**Visit note: driven roller for a warehouse conveyor builder**

The customer builds zoned carton conveyors and wants a motorized conveyor roller: one roller per zone that turns itself and pulls a flat belt over the idlers beside it. Chain drives underneath are noisy and catch fingers. They expect to take 100,000 a year.

**Fit**
- Idlers are 1.9 in (48.3 mm) across with 874 mm tubes. Ours must match within 0.3 mm on diameter.
- Rails stand 889 mm apart, 3 mm thick, with hexagonal holes 11.3 to 11.8 mm across flats for 7/16 in hexagon shafts. At the cable end a 7 mm clamp plate sits behind the rail.
- Their driver card gives 24 V in three phases, limited to 4 A. It wants three rotor position signals and a temperature signal, on a nine-way plug of 2.5 mm pitch. The socket is up to 250 mm from the shaft's end.

**Work**
- 30 m/min, either direction.
- 40 N of pull at the surface for as long as the zone runs; 100 N for up to a second when starting.
- 350 N of goods on one roller, anywhere along it. The tube may bow 0.8 mm at most, or the belt wanders.
- Indoors, 0 to 40 °C, much carton dust, no washing.
- People pick beside it: 55 dB(A) at one metre.

**Handling**
- One fitter swaps it between rails that stay bolted, with hand tools and no more than 30 N of push.
- 3.3 kg at most, since the other hand feeds the cable.
- Failed rollers are exchanged whole.

**Price**
Factory cost should stay below 45 euros.

---

**What the belt asks of the motor**

At 30 m/min a 48.3 mm tube turns at 30,000 / (π × 48.3) = 198 rpm. The steady pull is 40 N × 24.15 mm = 0.97 N m and the start is 2.4 N m. I rate the drive for 1.2 N m steadily and size the torque path for 2.9 N m, both at least a fifth above the need.

The goods load the tube in bending. They can also stand over one end, so each end must carry the full 350 N.

**Gears, and why two stages**

A motor without gears is quiet and simple. The motor section that fits here gives about 0.115 N m continuously from 50 mm of stack, so 0.97 N m would take about 420 mm of stack. Eight times the magnet and copper does not fit a 45 euro roller.

A reduction near 15 brings the motor to 3,000 rpm. In one planetary stage the ring would have 14 times as many teeth as the sun. With a 31.9 mm ring the sun would be 2.3 mm across, too thin for a shaft. Two equal stages work: sun 20, planets 19, ring 58, module 0.55. Each gives 1 + 58/20 = 3.9, together 15.21. Both share one ring gear.

With 85% assumed for the gears, the motor gives 75 N mm steadily and 187 N mm at a start. At an estimated 0.06 N m per ampere that is 1.3 A and 3.1 A, inside the card's 4 A.

**A still cartridge in a turning tube**

Motor and gears sit in a casing of 44 mm outside diameter, held by the fixed shaft at the cable end. The tube turns round it with 0.65 mm of air all round. The gap costs little heat: 8 W of estimated loss over 0.025 m² of casing raises it by about 8 K.

The output shaft drives a die-cast zinc hub, pressed into the tube and held by four 4 mm grooved pins. At 2.9 N m each pin carries 2,900 / (4 × 22.65) = 32 N. The shaft enters the hub by a sliding spline. The hub can therefore be fixed in the empty tube first, and differences in length do not load the bearings.

**Tube**

Welded steel tube, 1.5 mm wall, zinc plated. With 350 N at mid-length it bows 350 × 874³ / (48 × 210,000 × 60,400) = 0.38 mm. Aluminium of the same section would bow 1.15 mm and miss the limit. A 2 mm steel wall would add 0.48 kg and break the mass limit.

**Getting in between bolted rails**

Two rigid shafts would mean spreading the rails. One shaft therefore slides. Its hexagon stands 12 mm out of an acetal bush and travels 13 mm, so a blade pushes it flush before it meets its stop. A spring of 1 mm wire, 12 mm outside, with eight active coils has a rate of 0.96 N/mm. It starts at 10 N and ends at 22 N. Two flats on the bush, 15 mm apart, take a thin spanner that turns the hexagon to its hole.

The other shaft is fixed. It takes the torque to the rail and has a 6.5 mm bore for the cable. Treated as a cantilever from mid-rail to mid-bearings, 16.5 mm, its bored hexagon sees 350 × 16.5 / 129 = 45 MPa. Drawn free-cutting steel yields above 300 MPa, so it is enough.

**Bearings and dust**

Each tube end runs on two sealed 6902 bearings, and so does the gearbox output: six of one type, which helps the price. They sit in glass-filled PBT housings. Turned steel housings would hold the seats closer, but three machined pieces a roller work against 45 euros. The moulded seat is 27.96 mm and its rim is swaged hot over the bearings. A dust collar covers the cable-end bearings, and the bush's flange does so at the other end.

**A motor that starts smoothly**

Six slots and a four-pole magnet suit three phases. The air gap is 0.5 mm. With straight poles this pairing would cog by an estimated 0.13 N m, more than the steady torque. The poles are therefore magnetised with 30° of skew, one cogging period, which should leave about 0.015 N m. Three Hall latches and a thermistor sit on a board behind the magnet.

**Quiet planets first, strong planets second**

The first planets turn fastest and carry least: at the 4 A limit, 240 / (3 × 5.5) = 15 N per tooth. Acetal runs quietly and yields near 65 MPa; the root sees about 15 / (8 × 0.55 × 0.35) = 10 MPa. Wear when warm is to be tested. The second planets see nearly four times as much, so they are sintered steel. All run on hardened 4 mm dowel pins, in grease.

**Making 100,000**

- Tube and casing: sawn tube with sized bores, which asks for one straight bore each.
- Housings, brackets, bush, cup, collar, sleeve, insulators, first planets: injection moulded, with even walls and draft.
- Shaft holder and hub: die cast, then broached; the hub's rim is also turned.
- Metal gears and carriers: pressed and sintered, so spur teeth and few levels.
- Sliding shaft: cold headed, with no undercut.
- Fixed, rotor and output shafts: turned and ground on their bearing seats.
- Stator: stamped 0.5 mm sheets, needle wound through 2.6 mm slot mouths.
- Magnets: pressed, sintered and ground as plain rings. Spring: coiled, with closed ends. Board: etched, with its parts on one side.

Bearings, dowels, grooved pins, circlips, shims, wave washer and plug are bought.

**Order of assembly**

1. Wind the stator, solder the board, and add rotor and brackets.
2. Stack gears and motor on the output holder, in sight and with grease.
3. Press the casing over the stack, roll two beads and stake the ring gear.
4. Build the fixed end, thread and tie the cable, and stake the casing to the shaft holder.
5. Press the hub into the empty tube, drill both together and pin them.
6. Mesh the spline by hand and press the cartridge in; press in the spring end.
7. Stake both housings, four stakes each. Load the plug and test both ways.

**Check against the brief**

- Diameter and tube length: met, 48.3 and 874 mm.
- Rails: met. 888 mm over the shoulders in 889; hexagons of 11.1 mm. With all play on one side, 13 mm of full hexagon remains for the 10 mm of rail and clamp plate.
- Card and plug: nine ways at 2.5 mm, met. About 330 mm of free cable for 250, met.
- 30 m/min both ways: to be tested. The motor induces about 19 V at speed, so a sagging supply leaves little margin. The buyer must give the card's lowest voltage, to set against this and the winding's drop.
- 40 N steady and 100 N starting: within the estimated currents; to be tested, with winding temperature at 40 °C.
- Bow under 350 N: met, 0.38 mm of 0.8. The same load over one end stresses the shafts lightly; bush and moulded housings are to be tested under it. Belt tension adds to the bow; the buyer must state it.
- Mass: met, 2.95 kg of 3.3.
- Push: the spring asks 22 N at full stroke, which leaves 8 N for friction; to be tested.
- Noise, dust and the temperature range: to be tested.
- Cost: not costed, which must be done before release. Moulded housings, one type for the six large bearings, sintered gears and the headed shaft serve it.

Weak spots:
- The moulded seats of the six large bearings vary by ±0.08 mm. They rely on C3 bearings, the swaged rim and tuning of the tool. At 28.04 mm a ring sits loose, so this stays open until the tool holds a band below 28 mm.
- Both carriers have 2.5 mm of metal outside each pressed pin, at an estimated 300 MPa, to be tested. The tightest m6 pin in M6 gives 300 × 21 / 13 = 485 MPa, so a stronger sintered grade or a lighter press must be settled first.
- Static leaves only through greased gears; there is no earthing contact. Pickers could feel shocks, so a contact from tube to fixed shaft must be added.
- Reversals would wear the loose rail hole, so the clamp plate is a condition of use.
- A jam at the card's 4 A would reach about 0.24 × 15.21 × 0.85 = 3.1 N m, just over the 2.9 N m I size for; to be tested. Before that the torque path must be recalculated for it, or the buyer asked for a 3.7 A limit.
- Nothing holds the roller when power is off.
- Staked ends rule out repair, which whole exchange allows.

design.py (build123d, millimetres) builds the pieces and their assembly, and ends with product, the parts list, where each made piece names the folder of its shop programs. Its other words: bodies: what moves as one, the first standing still; joins: how the copies of a body hold; joints: a tree, each at 0 in the pose drawn; after: joints that move first; flexible: thin and springy; stops: copies that meet at the end of a range; couples: gears, screws, belts and cables; springs: their two ends; order: each copy with the way it comes from, and how far; show: about six seconds of the product at work; stands: false if it is held, hung or bolted down; mounted: what a wall, door or bench holds; along: threaded on before the wire is fixed; planet: wheels on a carrier; part_of: the larger machine; in_place: wound, tied or threaded where it sits; carries: the load of its use; yearly: how many are made in a year; spec: the ratings, loads, sizes and flows of such a product; harnesses: wires and cables with their ends, holds and runs, cut to length; fills: oil, gas, sand, potting or vacuum in a vessel, not drawn; tolerances: datums, sizes and fits that matter, by piece. Part 1 of 2:

FILE: design.py
"""Motorized conveyor roller, 1.9 in x 874, 24 V, 30 m/min: a brushless motor and two planetary stages turn the tube.

Each piece is built about its own z axis. A name in _AT is a place along the roller, from the tube's cable end.
"""
from math import acos, cos, lcm, pi, radians, sin, tan

from build123d import *


# Tube and ends
TUBE_L = 874
TUBE_D = 48.3
TUBE_BORE = 45.3  # 16 gauge, sized and cleared of its weld bead
AXIS_Z = TUBE_D / 2
FLANGE_T = 2.75
SHOULDER = 7  # beyond each tube end: 888 overall, 1 under the width between the rails
HEX = 11.1  # 7/16 in hex roller shaft, for rail holes of 11.3 to 11.8
FIXED_OUT, SLIDING_OUT = 15.5, 12  # hexagons beyond the shoulders
STROKE = SLIDING_OUT + 1  # a blade or the floor meets the bush before the stop is loaded
HEX_CORNER, TIP_CHAMFER, TIP_R = 6.25, 2.5, 3.5
STAKE_R, STAKE_DEPTH = 4, 0.8  # the ball of the staking punch
END_STAKES, END_STAKE_AT, END_SPIN = 4, 6, 15
END_POCKET = 180 / END_STAKES  # two pockets in each jaw of the mould
HUB_PINS, HUB_PIN_D, HUB_AT = 4, 4, 213
CABLE_D = 5.8
PLUG_W, PLUG_L, PLUG_H, PLUG_PITCH, PLUG_WAYS = 24.8, 7.8, 4.1, 2.5, 9  # XH crimp housing
PLUG_PLACE = Location((202, -151, PLUG_H / 2), -10)

# Fits and walls
PRESS, BEARING_PRESS, SLIP, PLAY = 0.04, 0.005, 0.05, 0.3
WALL, RIB, RIBS, DRAFT, EDGE, LEAD_IN, ROOT_R = 2.2, 1.5, 6, 1, 0.5, 1.5, 0.8
SLOPE = tan(radians(DRAFT))
MOULDED_PRESS = 0.1  # in glass-filled PBT, which neither swells nor outgrows steel by much

# Bought parts
MAIN_BORE, MAIN_D, MAIN_W, MAIN_RACE = 15, 28, 7, 19.2  # bearing 6902
ROTOR_BORE, ROTOR_D, ROTOR_W, ROTOR_RACE = 8, 19, 6, 11.5  # bearing 698
PAIR = 2 * MAIN_W
ROTOR_JOURNAL = ROTOR_BORE + BEARING_PRESS  # k5, like all journals
MAIN_SEAT, FRONT_SEAT, REAR_SEAT = MAIN_D - PRESS, ROTOR_D - PRESS, ROTOR_D + SLIP  # the rear bearing slides
JOURNAL_BAND, FRONT_BAND, SEAT_BAND, SKIRT_BAND = 0.004, 0.065, 0.08, 0.11  # plus or minus
CLIP_T, GROOVE_D, GROOVE_W = 1, 14.3, 1.1  # circlip DIN 471 15 x 1
TAIL_GROOVE_D = 11.5  # circlip DIN 471 12 x 1
PIN_D, FIRST_PIN_L, SECOND_PIN_L = 4, 16, 20  # ISO 8734
PIN_M6, PIN_SEAT, PIN_LEAD = PIN_D + 0.008, PIN_D - 0.005, 0.63  # m6 in M6, a light press that sintered steel bears
HUB_PIN_L = 8  # ISO 8740
THRUST_BORE, THRUST_D, THRUST_T, SHIM_D, SHIM_T = 17, 24, 1.5, 10, 0.5  # DIN 988
WAVE_H = 1

# Bearing housings and spring shaft
LIP_BORE, HOUSING_L, HOUSING_RIB_L = 24.5, 16.5, 12
INDEX_D, INDEX_R, INDEX_DEPTH = 2.5, 17.5, 1  # takes the pin by which the staking press finds the pockets
# The rim of a bearing seat, from its mouth: as moulded, and as swaged hot over the bearings
RIM_UPRIGHT, RIM_SWAGED = [(1, 1), (0.95, 2.4), (0.3, 2.4)], [(1, 1), (-1, 1), (-1, 0)]
BUSH_L, BUSH_HEX, SHIELD_D, COLLAR_D, COLLAR_FLATS = 21, HEX + PLAY, 23.5, 18, 15
FINGER_W, FINGER_L, SLIT, BARB, BARB_Z = 5, 12, 1.2, 0.8, 17
STOP_D, STOP_T, NOSE_D, NOSE_L = 14, 2, 9.4, 3
SPRING_D, SPRING_WIRE, SPRING_L = 12, 1, 28
SPRING_Z = BUSH_L + STOP_T
STOP_PROFILE = [(STOP_D / 2, BUSH_L), (STOP_D / 2, SPRING_Z), (NOSE_D / 2, SPRING_Z), (NOSE_D / 2 - EDGE, SPRING_Z + NOSE_L), (0, SPRING_Z + NOSE_L)]
CUP_MOUTH, CUP_THROAT, CUP_BORE, CUP_BOTTOM, CUP_WALL, TAB_W, TAB_L = 15.3, 14.8, 13, 12.6, 1.7, 8.6, 14
CUP_RIM, CUP_STEP, CUP_FLOOR = PAIR + PLAY, SPRING_Z + STROKE, SPRING_Z + SPRING_L
CUP_INSIDE = [(0, CUP_FLOOR), (CUP_BOTTOM / 2, CUP_FLOOR), (CUP_BORE / 2, CUP_STEP), (CUP_THROAT / 2, CUP_STEP), (CUP_MOUTH / 2, CUP_RIM)]

# Casing and fixed shaft
CASING_D, CASING_BORE, CASING_AT = 44, 42, 19
CASING_STAKES, POCKET_Z, HOLDER_FLANGE = 3, 6, 1.5
LUGS, LUG_L, KEYWAY_W, KEYWAY_R = 3, 3, 4, 19.8  # lugs key brackets, stator, ring gear and output holder to each other
FLUTE_ANGLE = 180 / LUGS
DRIVE_HEX, HEX_LEAD, SOCKET_L, BOSS_D, HOLDER_SKIRT = 12, 2, 13, 19, 12
TAIL_D, TAIL_L = DRIVE_HEX - SLIP, 3
CABLE_BORE, BELL_MOUTH, SLEEVE_SEAT, SLEEVE_SEAT_L, BORE_BREAK, DRILL_POINT = 6.5, 1, 8.5, 6, 0.3, 140
SLEEVE_BORE, SLEEVE_NOSE, SLEEVE_SQUEEZE, SLEEVE_FLANGE, SLEEVE_TAIL = CABLE_D + 0.5, 5, 0.3, 1.5, 6

# Motor: six slots, four poles
STATOR_AT, STACK, STATOR_BORE = 77, 50, 19
SLOTS, POLES, SLOT_R, TOOTH_W, SHOE_R, SLOT_MOUTH = 6, 4, 18, 5.6, 10.5, 2.6
SKEW = 360 / lcm(SLOTS, POLES)  # the poles twist right-handed by one cogging period over the stack
LINER, COAT_ROOM, LINER_L, CHEEK_T, RIM_T, RIM_H, KEYS, KEY_W = 1, 0.2, 3, 1, 1.2, 7.5, 3, 2.5
END_TURN, NEEDLE_LANE, WIRE_D, LEAD_R, LEAD_PITCH = 4, 2.2, 0.65, 16, 2.8
BOARD_D, BOARD_BORE, BOARD_T, LEAD_HOLE, CABLE_PAD_R = 38, 12, 1.6, 1, 14
MAGNET_D, MAGNET_BORE, MAGNET_L, OVERHANG = 18, 14, 28, 5.5
ROTOR_NECK, ROTOR_COLLAR, ROTOR_COLLAR_L, ROTOR_CHAMFER = 10, 15.5, 2, 0.4
REAR_L, FRONT_L, WEB, BRACKET_LIP, WINDOW_ANGLE, WINDOW_W = 22, 16, 2, 14, 90, 6

# Gearbox
MODULE, PRESSURE_ANGLE, SUN, PLANET, PLANETS, BACKLASH = 0.55, 25, 20, 19, 3, 0.08
RING = SUN + 2 * PLANET
STAGE_RATIO = 1 + RING / SUN
ORBIT = MODULE * (SUN + PLANET) / 2
PIN_HOLES = [(ORBIT * cos(2 * pi * i / PLANETS), ORBIT * sin(2 * pi * i / PLANETS)) for i in range(PLANETS)]
FIRST_W, SECOND_W, END_PLAY = 8, 10, 0.15
SUN_W, SUN_BORE, SUN_FLAT, SUN_PRESS = 9, 6, 2.5, 0.015
PIN_SHORT = 0.5  # pressed flush with a carrier's back, the pins end inside their planets
CARRIER_T, OUTPUT_T = FIRST_PIN_L - FIRST_W + PIN_SHORT, SECOND_PIN_L - SECOND_W + PIN_SHORT
CARRIER_D, CARRIER_L, SPIGOT_D, SPIGOT_H = 30.4, OUTPUT_T + 2, THRUST_BORE - EDGE, THRUST_T - PLAY
CARRIER_HEX, CARRIER_CORNERS = DRIVE_HEX + PRESS / 4, 13.4  # only the shaft's flats bear in the socket
SOCKET_SPIN = 90  # the socket's corners lie between the pin holes
ABUTMENT_D, ABUTMENT_L = 18.5, 1.5  # the carrier's boss and the shaft's collar, either side of the output bearings
PILOT_D, PILOT_L = 5, 14
SPLINE_MODULE, SPLINE, SPLINE_D, SPLINE_BORE, SPLINE_L, SPLINE_LEAD = 0.8, 17, 14.9, 12.4, 16, 1.5
NECK_D, NECK_L = 11.4, 11
HUB_W, HUB_L, HUB_WEB, HUB_RIM, HUB_LEAD, HUB_SPIN = 14, 21, 3, 4.5, 2, SOCKET_SPIN + 9 * 360 / SPLINE

# Places along the roller
REAR_AT = STATOR_AT - REAR_L
ROTOR_AT = REAR_AT + WEB + WAVE_H
BOARD_AT = STATOR_AT - RIM_H - BOARD_T
MAGNET_AT = STATOR_AT - OVERHANG
RING_AT = STATOR_AT + STACK + FRONT_L
FRONT_BEARING_AT = RING_AT - WEB - ROTOR_W
FIRST_AT = RING_AT + THRUST_T + END_PLAY
CARRIER_AT = FIRST_AT + FIRST_W + END_PLAY
SECOND_AT = CARRIER_AT + CARRIER_T + THRUST_T + END_PLAY
OUTPUT_AT = SECOND_AT + SECOND_W + END_PLAY
JOURNAL_AT = OUTPUT_AT + CARRIER_L
NECK_AT = JOURNAL_AT + PAIR
SPLINE_AT = NECK_AT + ABUTMENT_L + NECK_L
TIP_AT = -SHOULDER - FIXED_OUT
COLLAR_GROOVE_AT = -5.5
COLLAR_CATCH_AT = COLLAR_GROOVE_AT + 0.2
TAIL_AT = PAIR + SOCKET_L + 2 * SLIP
SLEEVE_AT = TAIL_AT + TAIL_L
CASING_L = NECK_AT - CASING_AT
RING_L = OUTPUT_AT - RING_AT
SUN_CARRIER_L = OUTPUT_AT - END_PLAY - CARRIER_AT
OUTPUT_L = SPLINE_AT + SPLINE_L - OUTPUT_AT

TUBE_ROWS = [(place, END_STAKES, END_POCKET + END_SPIN) for place in (END_STAKE_AT, TUBE_L - END_STAKE_AT)]
CASING_ROWS = [(POCKET_Z, CASING_STAKES, 0), (RING_AT + RING_L / 2 - CASING_AT, CASING_STAKES, FLUTE_ANGLE)]
CASING_BEADS = [REAR_AT - EDGE - CASING_AT, CASING_L - POCKET_Z]
ROTOR_STEPS = [(d, place - ROTOR_AT) for d, place in (  # each diameter, and where it ends
    (ROTOR_JOURNAL, ROTOR_AT + ROTOR_W), (ROTOR_NECK, MAGNET_AT), (MAGNET_BORE - 2 * SLIP, MAGNET_AT + 2 * MAGNET_L),
    (ROTOR_COLLAR, MAGNET_AT + 2 * MAGNET_L + ROTOR_COLLAR_L), (ROTOR_NECK, FRONT_BEARING_AT),
    (ROTOR_JOURNAL, RING_AT), (SUN_BORE + SUN_PRESS, RING_AT + SUN_W))]
BASE = (Align.CENTER, Align.CENTER, Align.MIN)


# Shared sketches and patterns

def polar(radius, angle):
    return radius * cos(angle), radius * sin(angle)


def half_section(*points):
    """A profile of (radius, z) points, to revolve."""
    with BuildSketch(Plane.XZ) as profile:
        with BuildLine():
            Polyline(*points, close=True)
        make_face()
    return profile.sketch


def groove(radius, floor, z):
    """The points of a circlip groove in a rising profile."""
    return [(radius, z), (floor, z), (floor, z + GROOVE_W), (radius, z + GROOVE_W)]


def hexagon(across, z=0, spin=0):
    with BuildSketch(Plane.XY.offset(z)) as outline:
        RegularPolygon(across / 2, 6, major_radius=False, rotation=spin)
    return outline.sketch


def involute(module, teeth, root, tip, thicker, z=0):
    """Teeth between two radii, the first on +x."""
    pitch, pressure = module * teeth / 2, radians(PRESSURE_ANGLE)
    foot = root + module / 5
    flank = []
    for radius in (foot + (tip - foot) * step / 5 for step in range(6)):
        roll = acos(min(1, pitch * cos(pressure) / radius))
        flank.append((radius, (pi * module / 2 + thicker) / (2 * pitch) + tan(pressure) - pressure - tan(roll) + roll))
    with BuildLine() as tooth:
        rise = Spline(*[polar(radius, -half) for radius, half in flank])
        fall = Spline(*[polar(radius, half) for radius, half in reversed(flank)])
        ThreePointArc(rise @ 1, (tip, 0), fall @ 0)
        ThreePointArc(fall @ 1, polar(root, pi / teeth), polar(foot, 2 * pi / teeth - flank[0][1]))
    with BuildSketch(Plane.XY.offset(z)) as outline:
        make_face([edge.rotate(Axis.Z, 360 * i / teeth) for i in range(teeth) for edge in tooth.edges()])
    return outline.sketch


def gear(teeth, z=0):
    return involute(MODULE, teeth, MODULE * (teeth / 2 - 1.25), MODULE * (teeth / 2 + 1), -BACKLASH / 2, z)


def stakes(diameter, z, count, angle=0):
    """The centres of one row of stakes."""
    return [(*polar(diameter / 2 + STAKE_R - STAKE_DEPTH, radians(angle + 360 * i / count)), z) for i in range(count)]


def bead(diameter, z):
    """The room that a roller takes as it runs a bead round a tube."""
    with BuildPart() as room:
        with Locations((0, 0, z)):
            Torus(diameter / 2 + STAKE_R - STAKE_DEPTH, STAKE_R)
    return room.part


def hub_holes():
    """Radial holes through the tube and the hub's rim, at z = 0."""
    with BuildPart() as holes:
        with PolarLocations((TUBE_D - HUB_PIN_L) / 2, HUB_PINS):
            Cylinder(HUB_PIN_D / 2, HUB_PIN_L + 2, rotation=(0, 90, 0))
    return holes.part


def keyways():
    with BuildSketch() as plan:
        with PolarLocations(KEYWAY_R + KEYWAY_W / 2, LUGS):
            Rectangle(KEYWAY_W, KEYWAY_W)
    return plan.sketch


def lugs(z):
    with BuildSketch(Plane.XY.offset(z)) as plan:
        add(keyways())
        Circle(CASING_BORE / 2 - 2 * SLIP, mode=Mode.INTERSECT)
    return plan.sketch


def ribs(inner, outer, z=0):
    with BuildSketch(Plane.XY.offset(z)) as plan:
        with PolarLocations((inner + outer) / 2, RIBS):
            Rectangle(outer - inner, RIB)
    return plan.sketch


def slots(inset, shoe):
    """The stator's slots with their mouths, drawn in by 'inset' at teeth and yoke and by 'shoe' behind the shoes."""
    with BuildSketch() as plan:
        Circle(SLOT_R - inset)
        RegularPolygon(SHOE_R + shoe, SLOTS, major_radius=False, rotation=180 / SLOTS, mode=Mode.SUBTRACT)
        with PolarLocations(SHOE_R, SLOTS):
            Rectangle(SLOT_R, TOOTH_W + 2 * inset, mode=Mode.SUBTRACT)
        with PolarLocations(SHOE_R, SLOTS, 180 / SLOTS):
            Rectangle(SLOT_R - SHOE_R, SLOT_MOUTH)
    return plan.sketch


def ring(outside, bore, length):
    with BuildPart() as piece:
        with BuildSketch():
            Circle(outside / 2)
            Circle(bore / 2, mode=Mode.SUBTRACT)
        extrude(amount=length)
    return piece.part


# Tube and ends

def staked(diameter, length, rows, beads=()):
    """What lies inside one face of a tube that is staked and beaded."""
    with BuildPart() as body:
        Cylinder(diameter / 2, length, align=BASE)
        with Locations(*[centre for row in rows for centre in stakes(diameter, *row)]):
            Sphere(STAKE_R, mode=Mode.SUBTRACT)
        for z in beads:
            add(bead(diameter, z), mode=Mode.SUBTRACT)
    return body.part


def make_tube():
    with BuildPart() as tube:
        add(staked(TUBE_D, TUBE_L, TUBE_ROWS))
        add(staked(TUBE_BORE, TUBE_L, TUBE_ROWS), mode=Mode.SUBTRACT)
        with Locations(Location((0, 0, HUB_AT), HUB_SPIN)):
            add(hub_holes(), mode=Mode.SUBTRACT)
    return tube.part


def bearing_housing(skirt, length, flange, rim):
    """A flanged plug. Two bearings are pressed in to its lip, at z = 0, and its rim is closed over them."""
    outer, bore = skirt / 2, MAIN_SEAT / 2
    with BuildPart() as housing:
        revolve(half_section(
            (LIP_BORE / 2, -FLANGE_T), (flange / 2, -FLANGE_T), (flange / 2, 0), (outer, 0), (outer, length - LEAD_IN), (outer - EDGE, length),
            (outer - WALL + length * SLOPE / 2, length), (outer - WALL - length * SLOPE / 2, 0),
            (bore + WALL, 0), (bore + WALL - PAIR * SLOPE, PAIR), *[(bore + r, PAIR + z) for r, z in rim],
            (bore, PAIR), (bore, 0), (LIP_BORE / 2, 0)), Axis.Z)
        fillet(housing.edges().filter_by_position(Axis.Z, -0.1, 0.1).sort_by(SortBy.LENGTH)[-4:-2], ROOT_R)
        fillet(housing.edges().group_by(Axis.Z)[0].sort_by(SortBy.LENGTH)[-1], 1.2)
        extrude(ribs(bore + WALL / 2, outer - WALL / 2), HOUSING_RIB_L, taper=DRAFT)
        with Locations((INDEX_R, 0, -FLANGE_T)):
            Cylinder(INDEX_D / 2, INDEX_DEPTH, align=BASE, mode=Mode.SUBTRACT)
    return housing.part


def make_end_housing(rim=RIM_SWAGED):
    with BuildPart() as housing:
        add(bearing_housing(TUBE_BORE + MOULDED_PRESS, HOUSING_L, TUBE_D - 0.2, rim))
        with Locations(*stakes(TUBE_BORE, END_STAKE_AT, END_STAKES, END_POCKET)):
            Sphere(STAKE_R, mode=Mode.SUBTRACT)
    return housing.part


def make_fixed_shaft():
    seat, bore, tail, end = (MAIN_BORE + BEARING_PRESS) / 2, CABLE_BORE / 2, TAIL_D / 2, SLEEVE_AT
    socket, floor = SLEEVE_SEAT / 2, end - SLEEVE_SEAT_L
    with BuildPart() as shaft:
        extrude(hexagon(HEX, TIP_AT), FIXED_OUT)
        with BuildSketch(Plane.XY.offset(-SHOULDER)):
            Circle(MAIN_BORE)
        extrude(amount=SHOULDER + PAIR)
        extrude(hexagon(DRIVE_HEX + PRESS, PAIR), end - PAIR)
        revolve(half_section(
            (bore, TIP_AT + BELL_MOUTH), (bore + BELL_MOUTH, TIP_AT), (seat - TIP_CHAMFER, TIP_AT),
            (seat - PLAY, TIP_AT + TIP_CHAMFER - PLAY), (seat - PLAY, -SHOULDER), (seat, EDGE - SHOULDER),
            *groove(seat, GROOVE_D / 2, COLLAR_GROOVE_AT), *groove(seat, GROOVE_D / 2, -GROOVE_W),
            (seat, TAIL_AT - HEX_LEAD), *groove(tail, TAIL_GROOVE_D / 2, TAIL_AT),
            (tail, end - EDGE), (tail - EDGE, end), (socket + BORE_BREAK, end), (socket, end - BORE_BREAK),
            (socket, floor), (bore, floor - (socket - bore) / tan(radians(DRILL_POINT / 2)))), Axis.Z, mode=Mode.INTERSECT)
    return shaft.part


def make_dust_collar():
    # It shields circlip and bearing, and its bead snaps into a groove of the shaft
    bore, bead, catch = (MAIN_BORE - 2 * PRESS) / 2, GROOVE_D / 2 + SLIP, COLLAR_CATCH_AT
    with BuildPart() as collar:
        revolve(half_section((bore, -SHOULDER), (COLLAR_D / 2 - 0.1, -SHOULDER), (COLLAR_D / 2, -FLANGE_T), (SHIELD_D / 2, -FLANGE_T),
                             (SHIELD_D / 2, -CLIP_T), (bore, -CLIP_T), (bore, COLLAR_GROOVE_AT + GROOVE_W),
                             (bead, catch + EDGE), (bead, catch), (bore, catch)), Axis.Z)
    return collar.part


def make_cable_sleeve():
    # The cable slides through until a tie closes the tail on it; a pull then lands on the flange
    bore, seat, flange = SLEEVE_BORE / 2, SLEEVE_SEAT / 2, TAIL_D / 2
    with BuildPart() as sleeve:
        revolve(half_section(
            (bore + SLEEVE_NOSE * SLOPE, -SLEEVE_NOSE), (seat - SLIP, -SLEEVE_NOSE), (seat + SLEEVE_SQUEEZE / 2, -SLEEVE_NOSE / 2),
            (seat + SLEEVE_SQUEEZE / 2, 0), (flange, 0), (flange, SLEEVE_FLANGE), (seat, SLEEVE_FLANGE),
            (seat - SLEEVE_TAIL * SLOPE, SLEEVE_TAIL), (bore - SLEEVE_TAIL * SLOPE, SLEEVE_TAIL)), Axis.Z)
    return sleeve.part


def make_bush():
    """Its sleeve carries the shaft where the bearings back it; only the two fingers reach further."""
    seat, back, end = MAIN_BORE / 2, WEB - FLANGE_T, PAIR + 1
    with BuildPart() as bush:
        revolve(half_section(
            (0, end), (seat, end), (seat, BARB_Z), (seat + BARB, BARB_Z), (seat + BARB, BARB_Z + 1), (seat - EDGE, BUSH_L), (0, BUSH_L)), Axis.Z)
        Box(FINGER_W, SHIELD_D, BUSH_L, align=BASE, mode=Mode.INTERSECT)
        revolve(half_section(
            (0, -SHOULDER), (COLLAR_D / 2, -SHOULDER), (COLLAR_D / 2, -FLANGE_T), (SHIELD_D / 2, -FLANGE_T), (SHIELD_D / 2, back),
            (BOSS_D / 2 - EDGE, back), (BOSS_D / 2 - EDGE, 0), (seat, 0), (seat, end), (0, end)), Axis.Z)
        with BuildSketch(Plane.XY.offset(-SHOULDER)):  # a thin spanner turns the shaft to its hole in the rail
            Circle(SHIELD_D / 2)
            Rectangle(2 * SHIELD_D, COLLAR_FLATS, mode=Mode.SUBTRACT)
        extrude(amount=SHOULDER - FLANGE_T, mode=Mode.SUBTRACT)
        extrude(hexagon(BUSH_HEX, -SHOULDER), SHOULDER + BUSH_L, mode=Mode.SUBTRACT)
        with BuildSketch(Plane.XY.offset(BUSH_L)):
            with GridLocations(FINGER_W + SLIT, 0, 2, 1):
                Rectangle(SLIT, SHIELD_D)
        extrude(amount=-FINGER_L, mode=Mode.SUBTRACT)
    return bush.part


def make_sliding_shaft():
    tip = -SHOULDER - SLIDING_OUT
    with BuildPart() as shaft:
        with BuildSketch(Plane.XY.offset(tip)):
            Circle(HEX_CORNER)
        extrude(amount=BUSH_L - tip)
        fillet(shaft.edges().sort_by(Axis.Z)[0], TIP_R)
        extrude(hexagon(HEX, tip), BUSH_L - tip, mode=Mode.INTERSECT)
        revolve(half_section((0, BUSH_L), *STOP_PROFILE), Axis.Z)
    return shaft.part


def make_spring():
    return ring(SPRING_D, SPRING_D - 2 * SPRING_WIRE, SPRING_L)


def make_spring_cup():
    """Its two tabs hook on the bush's barbs, and its step ends the shaft's stroke."""
    with BuildPart() as cup:
        revolve(half_section(
            *CUP_INSIDE, (CUP_MOUTH / 2 + CUP_WALL, CUP_RIM), (CUP_THROAT / 2 + CUP_WALL, CUP_STEP + 1), (CUP_BORE / 2 + CUP_WALL, CUP_STEP + 3),
            (CUP_BOTTOM / 2 + CUP_WALL, CUP_FLOOR + CUP_WALL), (0, CUP_FLOOR + CUP_WALL)), Axis.Z)
        fillet(cup.edges().sort_by(Axis.Z)[-1], CUP_WALL)
        with Locations((0, 0, BARB_Z)):
            Box(FINGER_W + 0.3, SHIELD_D, BUSH_L - BARB_Z, align=BASE, mode=Mode.SUBTRACT)
        with BuildSketch(Plane.XY.offset(CUP_RIM)):
            with GridLocations(TAB_W + SLIT, 0, 2, 1):
                Rectangle(SLIT, SHIELD_D)
        extrude(amount=TAB_L, mode=Mode.SUBTRACT)
    return cup.part


# Motor cartridge

def make_casing():
    """Its two beads draw motor and gearbox together; its stakes hold ring gear and shaft holder."""
    with BuildPart() as casing:
        add(staked(CASING_D, CASING_L, CASING_ROWS, CASING_BEADS))
        add(staked(CASING_BORE, CASING_L, CASING_ROWS, CASING_BEADS), mode=Mode.SUBTRACT)
    return casing.part


def make_shaft_holder():
    """Its flange stops on the casing's end, z = 0; its boss reaches back to the bearings."""
    outer, boss, face, web = (CASING_BORE + PRESS) / 2, BOSS_D / 2, PAIR - CASING_AT, HOLDER_FLANGE
    with BuildPart() as holder:
        revolve(half_section(
            (0, face), (boss - EDGE, face), (boss, -web), (CASING_D / 2, -web), (CASING_D / 2, 0), (outer, 0),
            (outer, HOLDER_SKIRT - LEAD_IN), (outer - EDGE, HOLDER_SKIRT), (outer - WALL, HOLDER_SKIRT), (outer - WALL - EDGE, web),
            (boss, web), (boss - EDGE, face + SOCKET_L), (0, face + SOCKET_L)), Axis.Z)
        fillet(holder.edges().filter_by(GeomType.CIRCLE).filter_by_position(Axis.Z, web - 0.1, web + 0.1), ROOT_R)
        extrude(ribs(boss - 1.5, outer - WALL / 2, web), face + SOCKET_L - web - EDGE, taper=2 * DRAFT)
        extrude(hexagon(DRIVE_HEX, face), SOCKET_L, mode=Mode.SUBTRACT)
        with Locations(*stakes(CASING_BORE, POCKET_Z, CASING_STAKES)):
            Sphere(STAKE_R, mode=Mode.SUBTRACT)
        with Locations(*stakes(CASING_D, -web, 1)):  # this notch shows the staking press where the pockets lie
            Cylinder(STAKE_R, web, align=BASE, mode=Mode.SUBTRACT)
    return holder.part


def bracket(length, seat, depth):
    """A rotor bearing's seat, with a skirt that stands on the stator and a ledge that clears board and keys."""
    outer, bore, mouth, ledge = (CASING_BORE + PRESS) / 2, seat / 2, BOARD_D / 2 + 0.15, length - RIM_H - BOARD_T - EDGE
    with BuildPart() as piece:
        revolve(half_section(
            (BRACKET_LIP / 2, 0), (outer - EDGE, 0), (outer, 2 * EDGE), (outer, length - LEAD_IN), (outer - PLAY, length),
            (mouth + (length - ledge) * SLOPE, length), (mouth, ledge), (mouth - 0.7, ledge), (mouth - 0.7 - ledge * SLOPE, WEB), (bore + WALL, WEB),
            (bore + WALL - depth * SLOPE, WEB + depth), (bore + BORE_BREAK, WEB + depth), (bore, WEB + depth - EDGE),
            (bore, WEB), (BRACKET_LIP / 2, WEB)), Axis.Z)
        fillet(piece.edges().filter_by_position(Axis.Z, WEB - 0.1, WEB + 0.1).sort_by(SortBy.LENGTH)[-2:], ROOT_R)
        extrude(ribs(bore + WALL / 2, outer - WALL / 2, WEB), POCKET_Z - WEB, taper=DRAFT)
        extrude(lugs(length), LUG_L, both=True)
    return piece.part


def make_rear_bracket():
    with BuildPart() as piece:
        add(bracket(REAR_L, REAR_SEAT, WAVE_H + ROTOR_W + EDGE))
        add(bead(CASING_BORE, -EDGE), mode=Mode.SUBTRACT)
        with BuildSketch():  # the cable's window
            SlotArc(Edge.make_circle(CABLE_PAD_R + 1, start_angle=WINDOW_ANGLE - 12, end_angle=WINDOW_ANGLE + 12), WINDOW_W)
        extrude(amount=WEB + ROOT_R, mode=Mode.SUBTRACT)
    return piece.part


def make_front_bracket():
    with BuildPart() as piece:
        add(bracket(FRONT_L, FRONT_SEAT, ROTOR_W + EDGE))
        chamfer(piece.edges().group_by(Axis.Z)[-1].filter_by(GeomType.LINE), EDGE)  # leads the lugs into the stator
        extrude(lugs(0), LUG_L, both=True)
        with BuildSketch():  # the thrust washer's spigot
            Circle(SPIGOT_D / 2)
            Circle(BRACKET_LIP / 2, mode=Mode.SUBTRACT)
        extrude(amount=-SPIGOT_H)
    return piece.part


def make_stator_core():
    with BuildPart() as core:
        with BuildSketch():
            Circle(CASING_BORE / 2 - SLIP)
            Circle(STATOR_BORE / 2, mode=Mode.SUBTRACT)
            add(slots(0, 0), mode=Mode.SUBTRACT)
            add(keyways(), mode=Mode.SUBTRACT)
        extrude(amount=STACK)
    return core.part


def make_insulator():
    rim = BOARD_D / 2
    with BuildPart() as insulator:
        with BuildSketch():
            Circle(rim)
            Circle(STATOR_BORE / 2 + 0.3, mode=Mode.SUBTRACT)
            add(slots(COAT_ROOM, LINER), mode=Mode.SUBTRACT)
        extrude(amount=CHEEK_T)
        with BuildSketch():  # spigots behind the shoes, clear of the slots' epoxy coat
            add(slots(COAT_ROOM, COAT_ROOM))
            add(slots(COAT_ROOM, LINER), mode=Mode.SUBTRACT)
        extrude(amount=-LINER_L)
        with BuildSketch(Plane.XY.offset(CHEEK_T)):  # fences between end turns and rotor
            with PolarLocations(SHOE_R + LINER - CHEEK_T / 2, SLOTS):
                Rectangle(CHEEK_T, TOOTH_W + END_TURN)
        extrude(amount=END_TURN, taper=DRAFT)
        lean = RIM_H * SLOPE / 2
        revolve(half_section((rim - RIM_T, CHEEK_T), (rim, CHEEK_T), (rim - lean, RIM_H), (rim - RIM_T + lean, RIM_H)), Axis.Z)
        with BuildSketch(Plane.XY.offset(RIM_H)):  # keys that time the board to the slots
            with PolarLocations(rim - RIM_T / 2, KEYS):
                Rectangle(0.9, KEY_W)
        extrude(amount=BOARD_T - 0.2)
    return insulator.part


def make_coil():
    """Round the tooth on +x, with the stack from z = 0; both wire ends pass through the board."""
    eye = STACK + 2 * CHEEK_T
    apex = NEEDLE_LANE / 2 / sin(pi / SLOTS)
    spread = (SLOT_R - apex) * tan(pi / SLOTS)
    with BuildPart() as coil:
        with BuildSketch(Plane.YZ.offset(SHOE_R + LINER)):
            with Locations((0, STACK / 2)):
                RectangleRounded(SLOT_R, eye + 2 * END_TURN, END_TURN + 2)
                Rectangle(TOOTH_W + 2 * COAT_ROOM, eye, mode=Mode.SUBTRACT)
        extrude(amount=SLOT_R - SHOE_R)
        with BuildSketch():
            Polygon((apex, 0), (SLOT_R, -spread), (SLOT_R, spread), align=None)
            Circle(SLOT_R - COAT_ROOM, mode=Mode.INTERSECT)
        extrude(amount=2 * STACK, both=True, mode=Mode.INTERSECT)
        with BuildSketch(Plane.XY.offset(-END_TURN)):
            with Locations((LEAD_R, 0)), GridLocations(0, LEAD_PITCH, 1, 2):
                Circle(WIRE_D / 2)
        extrude(amount=END_TURN - RIM_H - BOARD_T - 1)
    return coil.part


def make_sensor_board():
    with BuildPart() as board:
        with BuildSketch():
            Circle(BOARD_D / 2)
            Circle(BOARD_BORE / 2, mode=Mode.SUBTRACT)
            with PolarLocations(BOARD_D / 2, KEYS):
                RectangleRounded(2 * RIM_T + EDGE, KEY_W + 0.2, EDGE, mode=Mode.SUBTRACT)
            with PolarLocations(LEAD_R, SLOTS), GridLocations(0, LEAD_PITCH, 1, 2):
                Circle(LEAD_HOLE / 2, mode=Mode.SUBTRACT)
        extrude(amount=BOARD_T)
    return board.part


def make_rotor_shaft():
    with BuildPart() as shaft:
        start = 0
        for diameter, end in ROTOR_STEPS:
            with Locations((0, 0, start)):
                Cylinder(diameter / 2, end - start, align=BASE)
            start = end
        ends = shaft.edges().sort_by(Axis.Z)
        chamfer([ends[0], ends[-1]], ROTOR_CHAMFER)
        with Locations((SUN_FLAT + SUN_BORE / 2, 0, RING_AT - ROTOR_AT)):
            Box(SUN_BORE, SUN_BORE, SUN_W, align=BASE, mode=Mode.SUBTRACT)
    return shaft.part


def make_magnet():
    return ring(MAGNET_D, MAGNET_BORE, MAGNET_L)


# Gearbox and drive

def make_sun_gear():
    with BuildPart() as sun:
        extrude(gear(SUN), SUN_W)
        with BuildSketch():
            Circle(SUN_BORE / 2)
            split(bisect_by=Plane.YZ.offset(SUN_FLAT), keep=Keep.BOTTOM)
        extrude(amount=SUN_W, mode=Mode.SUBTRACT)
    return sun.part


def planet(width, bore):
    with BuildPart() as wheel:
        extrude(gear(PLANET), width)
        Hole(bore / 2)
    return wheel.part


def make_first_planet():
    return planet(FIRST_W, PIN_D + 0.2)


def make_second_planet():
    return planet(SECOND_W, PIN_D + SLIP)


def make_sun_carrier():
    with BuildPart() as carrier:
        Cylinder(CARRIER_D / 2, CARRIER_T, align=BASE)
        with Locations((0, 0, CARRIER_T)):
            Cone(SPIGOT_D / 2, SPIGOT_D / 2 - 0.15, SPIGOT_H, align=BASE)
        extrude(gear(SUN, CARRIER_T), SUN_CARRIER_L - CARRIER_T)
        Hole(PILOT_D / 2)
        with Locations(*PIN_HOLES):
            Hole(PIN_SEAT / 2)
    return carrier.part


def make_output_carrier():
    with BuildPart() as carrier:
        Cylinder(CARRIER_D / 2, OUTPUT_T, align=BASE)
        Cylinder(ABUTMENT_D / 2, CARRIER_L, align=BASE)
        extrude(hexagon(DRIVE_HEX, spin=SOCKET_SPIN), CARRIER_L, mode=Mode.SUBTRACT)
        with Locations(*PIN_HOLES):
            Hole(PIN_SEAT / 2)
    return carrier.part


def make_ring_gear():
    with BuildPart() as wheel:
        with BuildSketch():
            Circle((CASING_BORE - SLIP) / 2)
            # Its tips are shortened to clear the planets' roots.
            add(involute(MODULE, RING, MODULE * (RING / 2 - 0.85), MODULE * (RING / 2 + 1.25), BACKLASH / 2), mode=Mode.SUBTRACT)
            add(keyways(), mode=Mode.SUBTRACT)
            with Locations(*stakes(CASING_BORE, 0, CASING_STAKES, FLUTE_ANGLE)):
                Circle(STAKE_R, mode=Mode.SUBTRACT)
        extrude(amount=RING_L)
    return wheel.part


def make_output_shaft():
    pilot, seat, corner, tip = (PILOT_D - SLIP) / 2, (MAIN_BORE + BEARING_PRESS) / 2, CARRIER_CORNERS / 2, SPLINE_D / 2
    collar, spline = NECK_AT - OUTPUT_AT, SPLINE_AT - OUTPUT_AT
    with BuildPart() as shaft:
        extrude(hexagon(CARRIER_HEX, -PILOT_L), PILOT_L + CARRIER_L)
        with BuildSketch(Plane.XY.offset(CARRIER_L)):
            Circle(MAIN_BORE)
        extrude(amount=spline - CARRIER_L)
        extrude(involute(SPLINE_MODULE, SPLINE, SPLINE_MODULE * (SPLINE / 2 - 1.25), SPLINE_MODULE * (SPLINE / 2 + 1), -SLIP, spline), SPLINE_L)
        revolve(half_section(
            (0, -PILOT_L), (pilot - EDGE, -PILOT_L), (pilot, EDGE - PILOT_L), (pilot, SHIM_T), (corner - 1, SHIM_T), (corner, SHIM_T + 1),
            (corner, CARRIER_L), (seat - PLAY, CARRIER_L), (seat, CARRIER_L + EDGE), (seat, collar),
            (ABUTMENT_D / 2, collar), (ABUTMENT_D / 2, collar + ABUTMENT_L), (NECK_D / 2, collar + ABUTMENT_L), (NECK_D / 2, spline),
            (tip, spline), (tip, OUTPUT_L - SPLINE_LEAD), (tip - SPLINE_LEAD, OUTPUT_L), (0, OUTPUT_L)), Axis.Z, mode=Mode.INTERSECT)
    return shaft.part


def make_output_holder(rim=RIM_SWAGED):
    with BuildPart() as holder:
        add(bearing_housing(CASING_BORE + MOULDED_PRESS, NECK_AT - OUTPUT_AT, CASING_D, rim))
        add(bead(CASING_BORE, POCKET_Z), mode=Mode.SUBTRACT)
        extrude(lugs(NECK_AT - OUTPUT_AT), LUG_L, both=True)
    return holder.part


def hub_casting(stock=0):
    """A cup with its web toward the motor, on +z; the pins lie at z = 0. Stock on the rim is drafted."""
    side, rim, boss = HUB_W / 2, (TUBE_BORE + PRESS) / 2, BOSS_D / 2
    web, inside, end = side - HUB_WEB, rim - HUB_RIM, side - HUB_L
    with BuildPart() as hub:
        revolve(half_section(
            (0, end), (boss - EDGE, end), (boss, web), (inside, web), (inside + EDGE, -side), (rim - EDGE, -side),
            (rim + stock, HUB_LEAD * (1 + stock / EDGE) - side), (rim + 2 * stock, side), (0, side)), Axis.Z)
        fillet(hub.faces().filter_by(Axis.Z).sort_by(Axis.Z)[-2].edges(), ROOT_R)
    return hub.part


def hub_spline():
    return involute(SPLINE_MODULE, SPLINE, SPLINE_BORE / 2, SPLINE_D / 2 + 0.1, 0)


def make_drive_hub():
    """Pressed and pinned in the tube. The greased spline slides in it, so that the casing can grow when warm."""
    with BuildPart() as hub:
        add(hub_casting())
        Hole(SPLINE_BORE / 2)
        chamfer(hub.edges().group_by(Axis.Z)[-1].sort_by(SortBy.LENGTH)[0], SPLINE_LEAD)
        extrude(hub_spline(), HUB_L, both=True, mode=Mode.SUBTRACT)
        add(hub_holes(), mode=Mode.SUBTRACT)
    return hub.part


# Bought parts

def bearing_rings(bore, outside, width, race):
    with BuildPart() as inner:
        add(ring(race, bore, width))
        with Locations((0, 0, width / 2)):
            Torus((bore + outside) / 4, width / 4 + 0.02, mode=Mode.SUBTRACT)
    with BuildPart() as outer:
        add(ring(outside, race + 0.5, width))
        with Locations((0, 0, width / 2)):
            Torus((bore + outside) / 4, width / 4)
    return inner.part, outer.part


def dowel(diameter, length):
    """Its lead, which goes in first, is at z = 0."""
    with BuildPart() as pin:
        Cylinder(diameter / 2, length, align=BASE)
        fillet(pin.edges().sort_by(Axis.Z)[-1], 0.32)
        chamfer(pin.edges().sort_by(Axis.Z)[0], PIN_LEAD * tan(radians(15)), PIN_LEAD, reference=pin.faces().sort_by(Axis.Z)[0])
    return pin.part


def make_planet_pin():
    return dowel(PIN_M6, FIRST_PIN_L)


def make_output_pin():
    return dowel(PIN_M6, SECOND_PIN_L)


def make_hub_pin():
    return dowel(HUB_PIN_D + 2 * PRESS, HUB_PIN_L)


def shaft_ring(bore, back, lug):
    inner, gap, eye = bore / 2, 3.3, 1.7
    with BuildPart() as clip:
        with BuildSketch():
            with Locations((0, 0.2 * back)):
                Circle(inner + 0.8 * back)
            with Locations((0, -inner)):
                Rectangle(3 * gap, 2 * lug)
                Rectangle(gap, 2 * lug, mode=Mode.SUBTRACT)
            Circle(inner + lug, mode=Mode.INTERSECT)
            Circle(inner, mode=Mode.SUBTRACT)
            with Locations((0, -inner - lug / 3)), GridLocations(2 * gap, 0, 2, 1):
                Circle(eye / 2, mode=Mode.SUBTRACT)
        extrude(amount=CLIP_T)
    return clip.part


def make_circlip():
    return shaft_ring(GROOVE_D, 2.2, 3.6)


def make_holder_circlip():
    return shaft_ring(TAIL_GROOVE_D, 1.8, 3.3)


def make_wave_washer():
    bore, outside, sheet = 15.3, 18.6, 0.25
    wave, angles = (WAVE_H - sheet) / 2, [radians(a) for a in range(0, 360, 10)]
    rims = [Edge.make_spline([(*polar(d / 2, a), wave + wave * cos(3 * a)) for a in angles], periodic=True) for d in (bore, outside)]
    with BuildPart() as washer:
        extrude(Face.make_surface_from_curves(*rims), sheet, dir=(0, 0, 1))
    return washer.part


def make_plug():
    """The wires enter at x = 0."""
    with BuildPart() as plug:
        with BuildSketch(Plane.YZ):
            Rectangle(PLUG_W - 1.5, PLUG_H)
            with Locations((0, PLUG_H / 2)), GridLocations((PLUG_WAYS - 2) * PLUG_PITCH, 0, 2, 1):
                Rectangle(0.8, 1.4)  # keys
        extrude(amount=PLUG_L)
        with Locations((0, 0, -PLUG_H / 2)):
            Box(1, PLUG_W, 5.7, align=(Align.MIN, Align.CENTER, Align.MIN))  # grip
        with BuildSketch(Plane.YZ):  # contact chambers
            with GridLocations(PLUG_PITCH, 0, PLUG_WAYS, 1):
                Rectangle(1.9, 2.6)
        extrude(amount=PLUG_L - 1, mode=Mode.SUBTRACT)
        with BuildSketch(Plane.YZ):  # pin holes
            with GridLocations(PLUG_PITCH, 0, PLUG_WAYS, 1):
                Rectangle(1, 1)
        extrude(amount=PLUG_L, mode=Mode.SUBTRACT)
        with BuildSketch():  # windows for the contacts' lances
            with Locations((PLUG_L - 3, 0)), GridLocations(0, PLUG_PITCH, 1, PLUG_WAYS):
                Rectangle(3.4, 1)
        extrude(amount=PLUG_H, mode=Mode.SUBTRACT)
    return plug.part


# Assembly

def on_axis(place):
    return [place, 0, AXIS_Z]


def at(place, spin=0):
    """A piece's z along the roller, toward the spring shaft."""
    return Location(on_axis(place), (0, 90, 0)) * Rot(0, 0, spin)


def back_at(place, spin=0):
    """A piece's z along the roller, toward the cable."""
    return at(place, spin) * Rot(180, 0, 0)


def planet_places(place):
    return [at(place, angle) * Location((ORBIT, 0, 0), angle * SUN / PLANET) for angle in range(0, 360, 360 // PLANETS)]


def pin_places(back):
    return [place * Rot(180, 0, 0) for place in planet_places(back)]

MAIN_PLACES = [at(start + step) for start in (0, JOURNAL_AT, TUBE_L - PAIR) for step in (0, MAIN_W)]
ROTOR_PLACES = [at(ROTOR_AT), at(FRONT_BEARING_AT)]
PLANET_PLACES = planet_places(FIRST_AT) + planet_places(SECOND_AT)
HUB_PIN_PLACES = [at(HUB_AT, HUB_SPIN + angle) * Location((TUBE_D / 2 - 2 * SLIP - HUB_PIN_L, 0, 0), (0, 90, 0))
                  for angle in range(0, 360, 360 // HUB_PINS)]

if __name__ == "__main__":
    housing, insulator, coil, magnet = make_end_housing(), make_insulator(), make_coil(), make_magnet()
    first_planet, second_planet = make_first_planet(), make_second_planet()
    planet_pin, output_pin, hub_pin = make_planet_pin(), make_output_pin(), make_hub_pin()
    main_inner, main_outer = bearing_rings(MAIN_BORE, MAIN_D, MAIN_W, MAIN_RACE)
    rotor_inner, rotor_outer = bearing_rings(ROTOR_BORE, ROTOR_D, ROTOR_W, ROTOR_RACE)
    thrust_washer = ring(THRUST_D, THRUST_BORE, THRUST_T)
    assembly = Compound(children=[
        at(0) * make_fixed_shaft(),  # Fixed shaft-1
        at(0) * make_tube(),  # Tube-1
        at(0, END_SPIN) * housing,  # End housing-1
        back_at(TUBE_L, END_SPIN) * housing,  # End housing-2
        *[place * main_inner for place in MAIN_PLACES],  # Bearing inner ring
        *[place * main_outer for place in MAIN_PLACES],  # Bearing outer ring
        at(-CLIP_T) * make_circlip(),  # Circlip-1
        at(TAIL_AT) * make_holder_circlip(),  # Holder circlip-1
        at(0) * make_dust_collar(),  # Dust collar-1
        at(SLEEVE_AT) * make_cable_sleeve(),  # Cable sleeve-1
        back_at(TUBE_L) * make_bush(),  # Bush-1
        back_at(TUBE_L) * make_sliding_shaft(),  # Sliding shaft-1
        back_at(TUBE_L - SPRING_Z) * make_spring(),  # Spring-1
        back_at(TUBE_L) * make_spring_cup(),  # Spring cup-1
        at(CASING_AT) * make_casing(),  # Casing-1
        at(CASING_AT) * make_shaft_holder(),  # Shaft holder-1
        at(REAR_AT) * make_rear_bracket(),  # Rear bracket-1
        back_at(RING_AT) * make_front_bracket(),  # Front bracket-1
        at(STATOR_AT) * make_stator_core(),  # Stator core-1
        back_at(STATOR_AT) * insulator,  # Insulator-1
        at(STATOR_AT + STACK) * insulator,  # Insulator-2
        *[at(STATOR_AT, angle) * coil for angle in range(0, 360, 360 // SLOTS)],  # Coil
        at(BOARD_AT) * make_sensor_board(),  # Sensor board-1
        at(ROTOR_AT) * make_rotor_shaft(),  # Rotor shaft-1
        at(MAGNET_AT) * magnet,  # Magnet-1
        at(MAGNET_AT + MAGNET_L) * magnet,  # Magnet-2
        *[place * rotor_inner for place in ROTOR_PLACES],  # Rotor bearing inner ring
        *[place * rotor_outer for place in ROTOR_PLACES],  # Rotor bearing outer ring
        at(REAR_AT + WEB) * make_wave_washer(),  # Wave washer-1
        at(RING_AT) * make_sun_gear(),  # Sun gear-1
        at(RING_AT) * make_ring_gear(),  # Ring gear-1
        *[place * first_planet for place in PLANET_PLACES[:PLANETS]],  # First planet
        *[place * second_planet for place in PLANET_PLACES[PLANETS:]],  # Second planet
        *[place * planet_pin for place in pin_places(CARRIER_AT + CARRIER_T)],  # Planet pin
        *[place * output_pin for place in pin_places(OUTPUT_AT + OUTPUT_T)],  # Output pin
        at(CARRIER_AT) * make_sun_carrier(),  # Sun carrier-1
        at(RING_AT) * thrust_washer,  # Thrust washer-1
        at(CARRIER_AT + CARRIER_T) * thrust_washer,  # Thrust washer-2
        at(OUTPUT_AT) * ring(SHIM_D, PILOT_D, SHIM_T),  # Pilot washer-1
        at(OUTPUT_AT) * make_output_carrier(),  # Output carrier-1
        at(OUTPUT_AT, SOCKET_SPIN) * make_output_shaft(),  # Output shaft-1
        back_at(NECK_AT) * make_output_holder(),  # Output holder-1
        back_at(HUB_AT, HUB_SPIN) * make_drive_hub(),  # Drive hub-1
        *[place * hub_pin for place in HUB_PIN_PLACES],  # Hub pin
        PLUG_PLACE * make_plug(),  # Plug-1
    ])


def copies(name, *numbers):
    return [f"{name}-{number}" for number in numbers]


def bearing(number, name="Bearing"):
    return [f"{name} inner ring-{number}", f"{name} outer ring-{number}"]


def put(side, travel, *names):
    return {"put": list(names), "from": side, "travel": travel}


def hinge(name, on, point):
    return {"name": name, "type": "hinge", "on": on, "moves": name, "at": point, "axis": RIGHT}


def made(name, material, finish, **more):
    return {name: {"folder": name.lower().replace(" ", "_"), "material": material, "finish": finish, **more}}


def bands(*rounds):
    return {"features": [{"at": [0, 0, z], "d": diameter, "size": [-band, band]} for diameter, z, band in rounds]}


LEFT, RIGHT = [-1, 0, 0], [1, 0, 0]
COILS = copies("Coil", *range(1, SLOTS + 1))
HUB_PIN_COPIES = copies("Hub pin", *range(1, HUB_PINS + 1))
PLANET_COPIES = copies("First planet", 1, 2, 3) + copies("Second planet", 1, 2, 3)
AMPS = 1.9  # in the phases without end: 115 N mm at 3000 rpm
CORES = [("GND", "grey", 0.02), ("+5V", "blue", 0.02), ("U", "red", AMPS), ("V", "white", AMPS), ("W", "black", AMPS),
         ("HU", "violet", 0.01), ("HV", "orange", 0.01), ("HW", "green", 0.01), ("TEMP", "yellow", 0.01)]  # pin order
CABLE_WAY = [[-36, -4, 23], [-46, -15, 19], [-46, -29, 15], [-33, -49, 11], [-4, -72, 9], [35, -93, 7], [75, -110, 7], [117, -121, 5]]
# The cores lie in a loop that lets the fixed end stand 40 off the casing while the tie is closed
LOOP = [[REAR_AT, CABLE_PAD_R + 1, AXIS_Z], [50, 11, AXIS_Z + 7], [50, 0, AXIS_Z + 13], [50, -11, AXIS_Z + 7], [50, -10, AXIS_Z - 3]]
SLEEVE_END, JACKET_END, SHOW_TURN = SLEEVE_AT + SLEEVE_TAIL, [160, -123, 3], 720

product = {
    "name": "Motorized conveyor roller",
    "yearly": 100000,
    "pieces": {
        **made("Tube", "mild steel S235", "zinc steel", set=True),
        **made("End housing", "PBT-GF30", "light grey plastic", set=True),
        **made("Fixed shaft", "free-cutting steel 11SMnPb30", "blackened steel"),
        **made("Dust collar", "acetal (POM)", "black plastic"),
        **made("Cable sleeve", "TPE", "black rubber"),
        **made("Bush", "acetal (POM)", "black plastic"),
        **made("Sliding shaft", "cold-heading steel C10C", "blackened steel"),
        **made("Spring", "spring steel", "steel"),
        **made("Spring cup", "acetal (POM)", "white plastic"),
        **made("Casing", "mild steel S235", "zinc steel", set=True),
        **made("Shaft holder", "zinc", "zinc"),
        **made("Rear bracket", "PBT-GF30", "black plastic"),
        **made("Front bracket", "PBT-GF30", "black plastic"),
        **made("Stator core", "electrical steel M400-50A", "steel"),
        **made("Insulator", "PA6 V0", "white plastic"),
        **made("Coil", "copper winding", "copper"),
        **made("Sensor board", "FR4", "green"),
        **made("Rotor shaft", "steel C45", "steel"),
        **made("Magnet", "magnet NdFeB", "nickel"),
        **made("Sun gear", "sintered steel", "steel"),
        **made("Ring gear", "sintered steel", "steel"),
        **made("First planet", "acetal (POM)", "white plastic"),
        **made("Second planet", "sintered steel", "steel"),
        **made("Sun carrier", "sintered steel", "steel"),
        **made("Output carrier", "sintered steel", "steel"),
        **made("Output shaft", "steel C45", "steel"),
        **made("Output holder", "PBT-GF30", "black plastic", set=True),
        **made("Drive hub", "zinc", "zinc"),
        # The 6902 bearings are sealed (2RS) and the 698 shielded (2Z), both of clearance C3 and greased for life
        "Bearing inner ring": {"bought": "BEARING 6902"},
        "Bearing outer ring": {"bought": "BEARING 6902"},
        "Rotor bearing inner ring": {"bought": "BEARING 698"},
        "Rotor bearing outer ring": {"bought": "BEARING 698"},
        "Circlip": {"bought": "shaft circlip DIN 471 15 x 1, groove 14.3 x 1.1", "material": "spring steel", "finish": "blackened steel", "grams": 0.7},
        "Holder circlip": {"bought": "shaft circlip DIN 471 12 x 1, groove 11.5 x 1.1", "material": "spring steel", "finish": "blackened steel",
                           "grams": 0.5},
        "Wave washer": {"bought": "wave spring washer for bearing 626, 18.6 x 15.3 x 0.25, 25 N", "material": "spring steel", "finish": "steel",
                        "grams": 0.2, "flexible": True},
        "Planet pin": {"bought": "hardened dowel pin 4 m6 x 16, steel, ISO 8734", "material": "hardened steel, 60 HRC", "finish": "steel", "grams": 1.6},
        "Output pin": {"bought": "hardened dowel pin 4 m6 x 20, steel, ISO 8734", "material": "hardened steel, 60 HRC", "finish": "steel", "grams": 2},
        "Hub pin": {"bought": "grooved pin 4 x 8, full-length grooves, steel, ISO 8740", "material": "mild steel", "finish": "zinc steel", "grams": 0.8},
        "Thrust washer": {"bought": "shim ring 17 x 24 x 1.5, steel, DIN 988", "material": "steel", "finish": "steel", "grams": 2.7},
        "Pilot washer": {"bought": "shim ring 5 x 10 x 0.5, steel, DIN 988", "material": "steel", "finish": "steel", "grams": 0.2},
        "Plug": {"bought": "JST XH 9 crimp housing", "material": "PA6", "finish": "white plastic", "grams": 0.6},
    },
    # Within their bodies the flat washers may turn, and bush and rear rotor bearing float endwise by tenths
    "bodies": {
        "frame": ["Fixed shaft-1"],
        "roller": ["Tube-1", *copies("End housing", 1, 2), *copies("Bearing outer ring", 1, 2, 5, 6), *copies("Bearing inner ring", 3, 4),
                   "Drive hub-1", *HUB_PIN_COPIES, "Output shaft-1", "Output carrier-1", "Pilot washer-1", *copies("Output pin", 1, 2, 3)],
        "rotor": ["Rotor shaft-1", "Sun gear-1", *copies("Magnet", 1, 2), *copies("Rotor bearing inner ring", 1, 2)],
        "carrier": ["Sun carrier-1", "Thrust washer-2", *copies("Planet pin", 1, 2, 3)],
        **{name.lower(): [name] for name in PLANET_COPIES},
        "bush": ["Bush-1", "Spring cup-1", "Spring-1", *copies("Bearing inner ring", 5, 6)],
        "spring shaft": ["Sliding shaft-1"],
    },
    "joins": [
        *[["Tube-1", name, "stake"] for name in copies("End housing", 1, 2)],  # pressed in first
        ["Drive hub-1", "Tube-1", "press"], *[[name, other, "press"] for name in HUB_PIN_COPIES for other in ("Drive hub-1", "Tube-1")],
        *[["Casing-1", name, "stake"] for name in ("Shaft holder-1", "Ring gear-1")],
        *[["Casing-1", name, "crimp"] for name in ("Rear bracket-1", "Output holder-1")],
        *[[f"Bearing inner ring-{2 * i + n}", name, "press"] for i, name in enumerate(("Fixed shaft-1", "Output shaft-1")) for n in (1, 2)],
        # The barbs pass both bearings and hold them through the cup's rim
        *[["Bush-1", name, "snap"] for name in copies("Bearing inner ring", 5, 6)],
        *[[f"Bearing outer ring-{2 * i + n}", name, "press"] for i, name in enumerate(("End housing-1", "Output holder-1", "End housing-2")) for n in (1, 2)],
        *[[name, f"Bearing outer ring-{n}", "stake"] for name, n in (("End housing-1", 2), ("Output holder-1", 3), ("End housing-2", 5))],
        ["Fixed shaft-1", "Shaft holder-1", "press"], ["Cable sleeve-1", "Fixed shaft-1", "press"], ["Dust collar-1", "Fixed shaft-1", "snap"],
        ["Circlip-1", "Fixed shaft-1", "snap"], ["Holder circlip-1", "Fixed shaft-1", "snap"],
        ["Spring cup-1", "Bush-1", "snap"],
        ["Front bracket-1", "Casing-1", "press"],  # the fit only centres it; stator and ring gear shut it in
        *[[name, other, "glue"] for name in ("Stator core-1", *COILS) for other in copies("Insulator", 1, 2)],  # the winding and its varnish hold these
        *[[name, "Sensor board-1", "solder"] for name in COILS],
        *[[name, "Rotor shaft-1", "glue"] for name in copies("Magnet", 1, 2)],
        *[[name, "Rotor shaft-1", "press"] for name in ("Sun gear-1", *copies("Rotor bearing inner ring", 1, 2))],
        ["Rotor bearing outer ring-2", "Front bracket-1", "press"],
        *[[name, "Sun carrier-1", "press"] for name in copies("Planet pin", 1, 2, 3)],
        *[[name, "Output carrier-1", "press"] for name in ("Output shaft-1", *copies("Output pin", 1, 2, 3))],
    ],
    "joints": [
        hinge("rotor", "frame", on_axis(FRONT_BEARING_AT)),
        hinge("carrier", "frame", on_axis(SECOND_AT)),
        hinge("roller", "frame", on_axis(MAIN_W)),
        *[hinge(name.lower(), "carrier" if i < PLANETS else "roller", list(PLANET_PLACES[i].position)) for i, name in enumerate(PLANET_COPIES)],
        hinge("bush", "roller", on_axis(TUBE_L - MAIN_W)),
        {"name": "spring shaft", "type": "slide", "on": "bush", "moves": "spring shaft", "at": on_axis(TUBE_L), "axis": LEFT, "range": [0, STROKE]},
    ],
    "stops": [{"joint": "spring shaft", "at": 0, "between": ["Sliding shaft-1", "Bush-1"]},
              {"joint": "spring shaft", "at": STROKE, "between": ["Sliding shaft-1", "Spring cup-1"]}],
    "couples": [
        {"follows": "carrier", "drive": "rotor", "ratio": 1 / STAGE_RATIO, "planet": True, "between": ["First planet-1", "Sun gear-1"]},
        {"follows": "roller", "drive": "carrier", "ratio": 1 / STAGE_RATIO, "planet": True, "between": ["Second planet-1", "Sun carrier-1"]},
        *[{"follows": name.lower(), "drive": drive, "ratio": -RING / PLANET / STAGE_RATIO, "planet": True, "between": [name, sun]}
          for names, drive, sun in ((PLANET_COPIES[:PLANETS], "rotor", "Sun gear-1"), (PLANET_COPIES[PLANETS:], "carrier", "Sun carrier-1"))
          for name in names],
    ],
    "springs": [{"copy": "Spring-1", "from": ["bush", on_axis(TUBE_L - SPRING_Z - SPRING_L)], "to": ["spring shaft", on_axis(TUBE_L - SPRING_Z)]}],
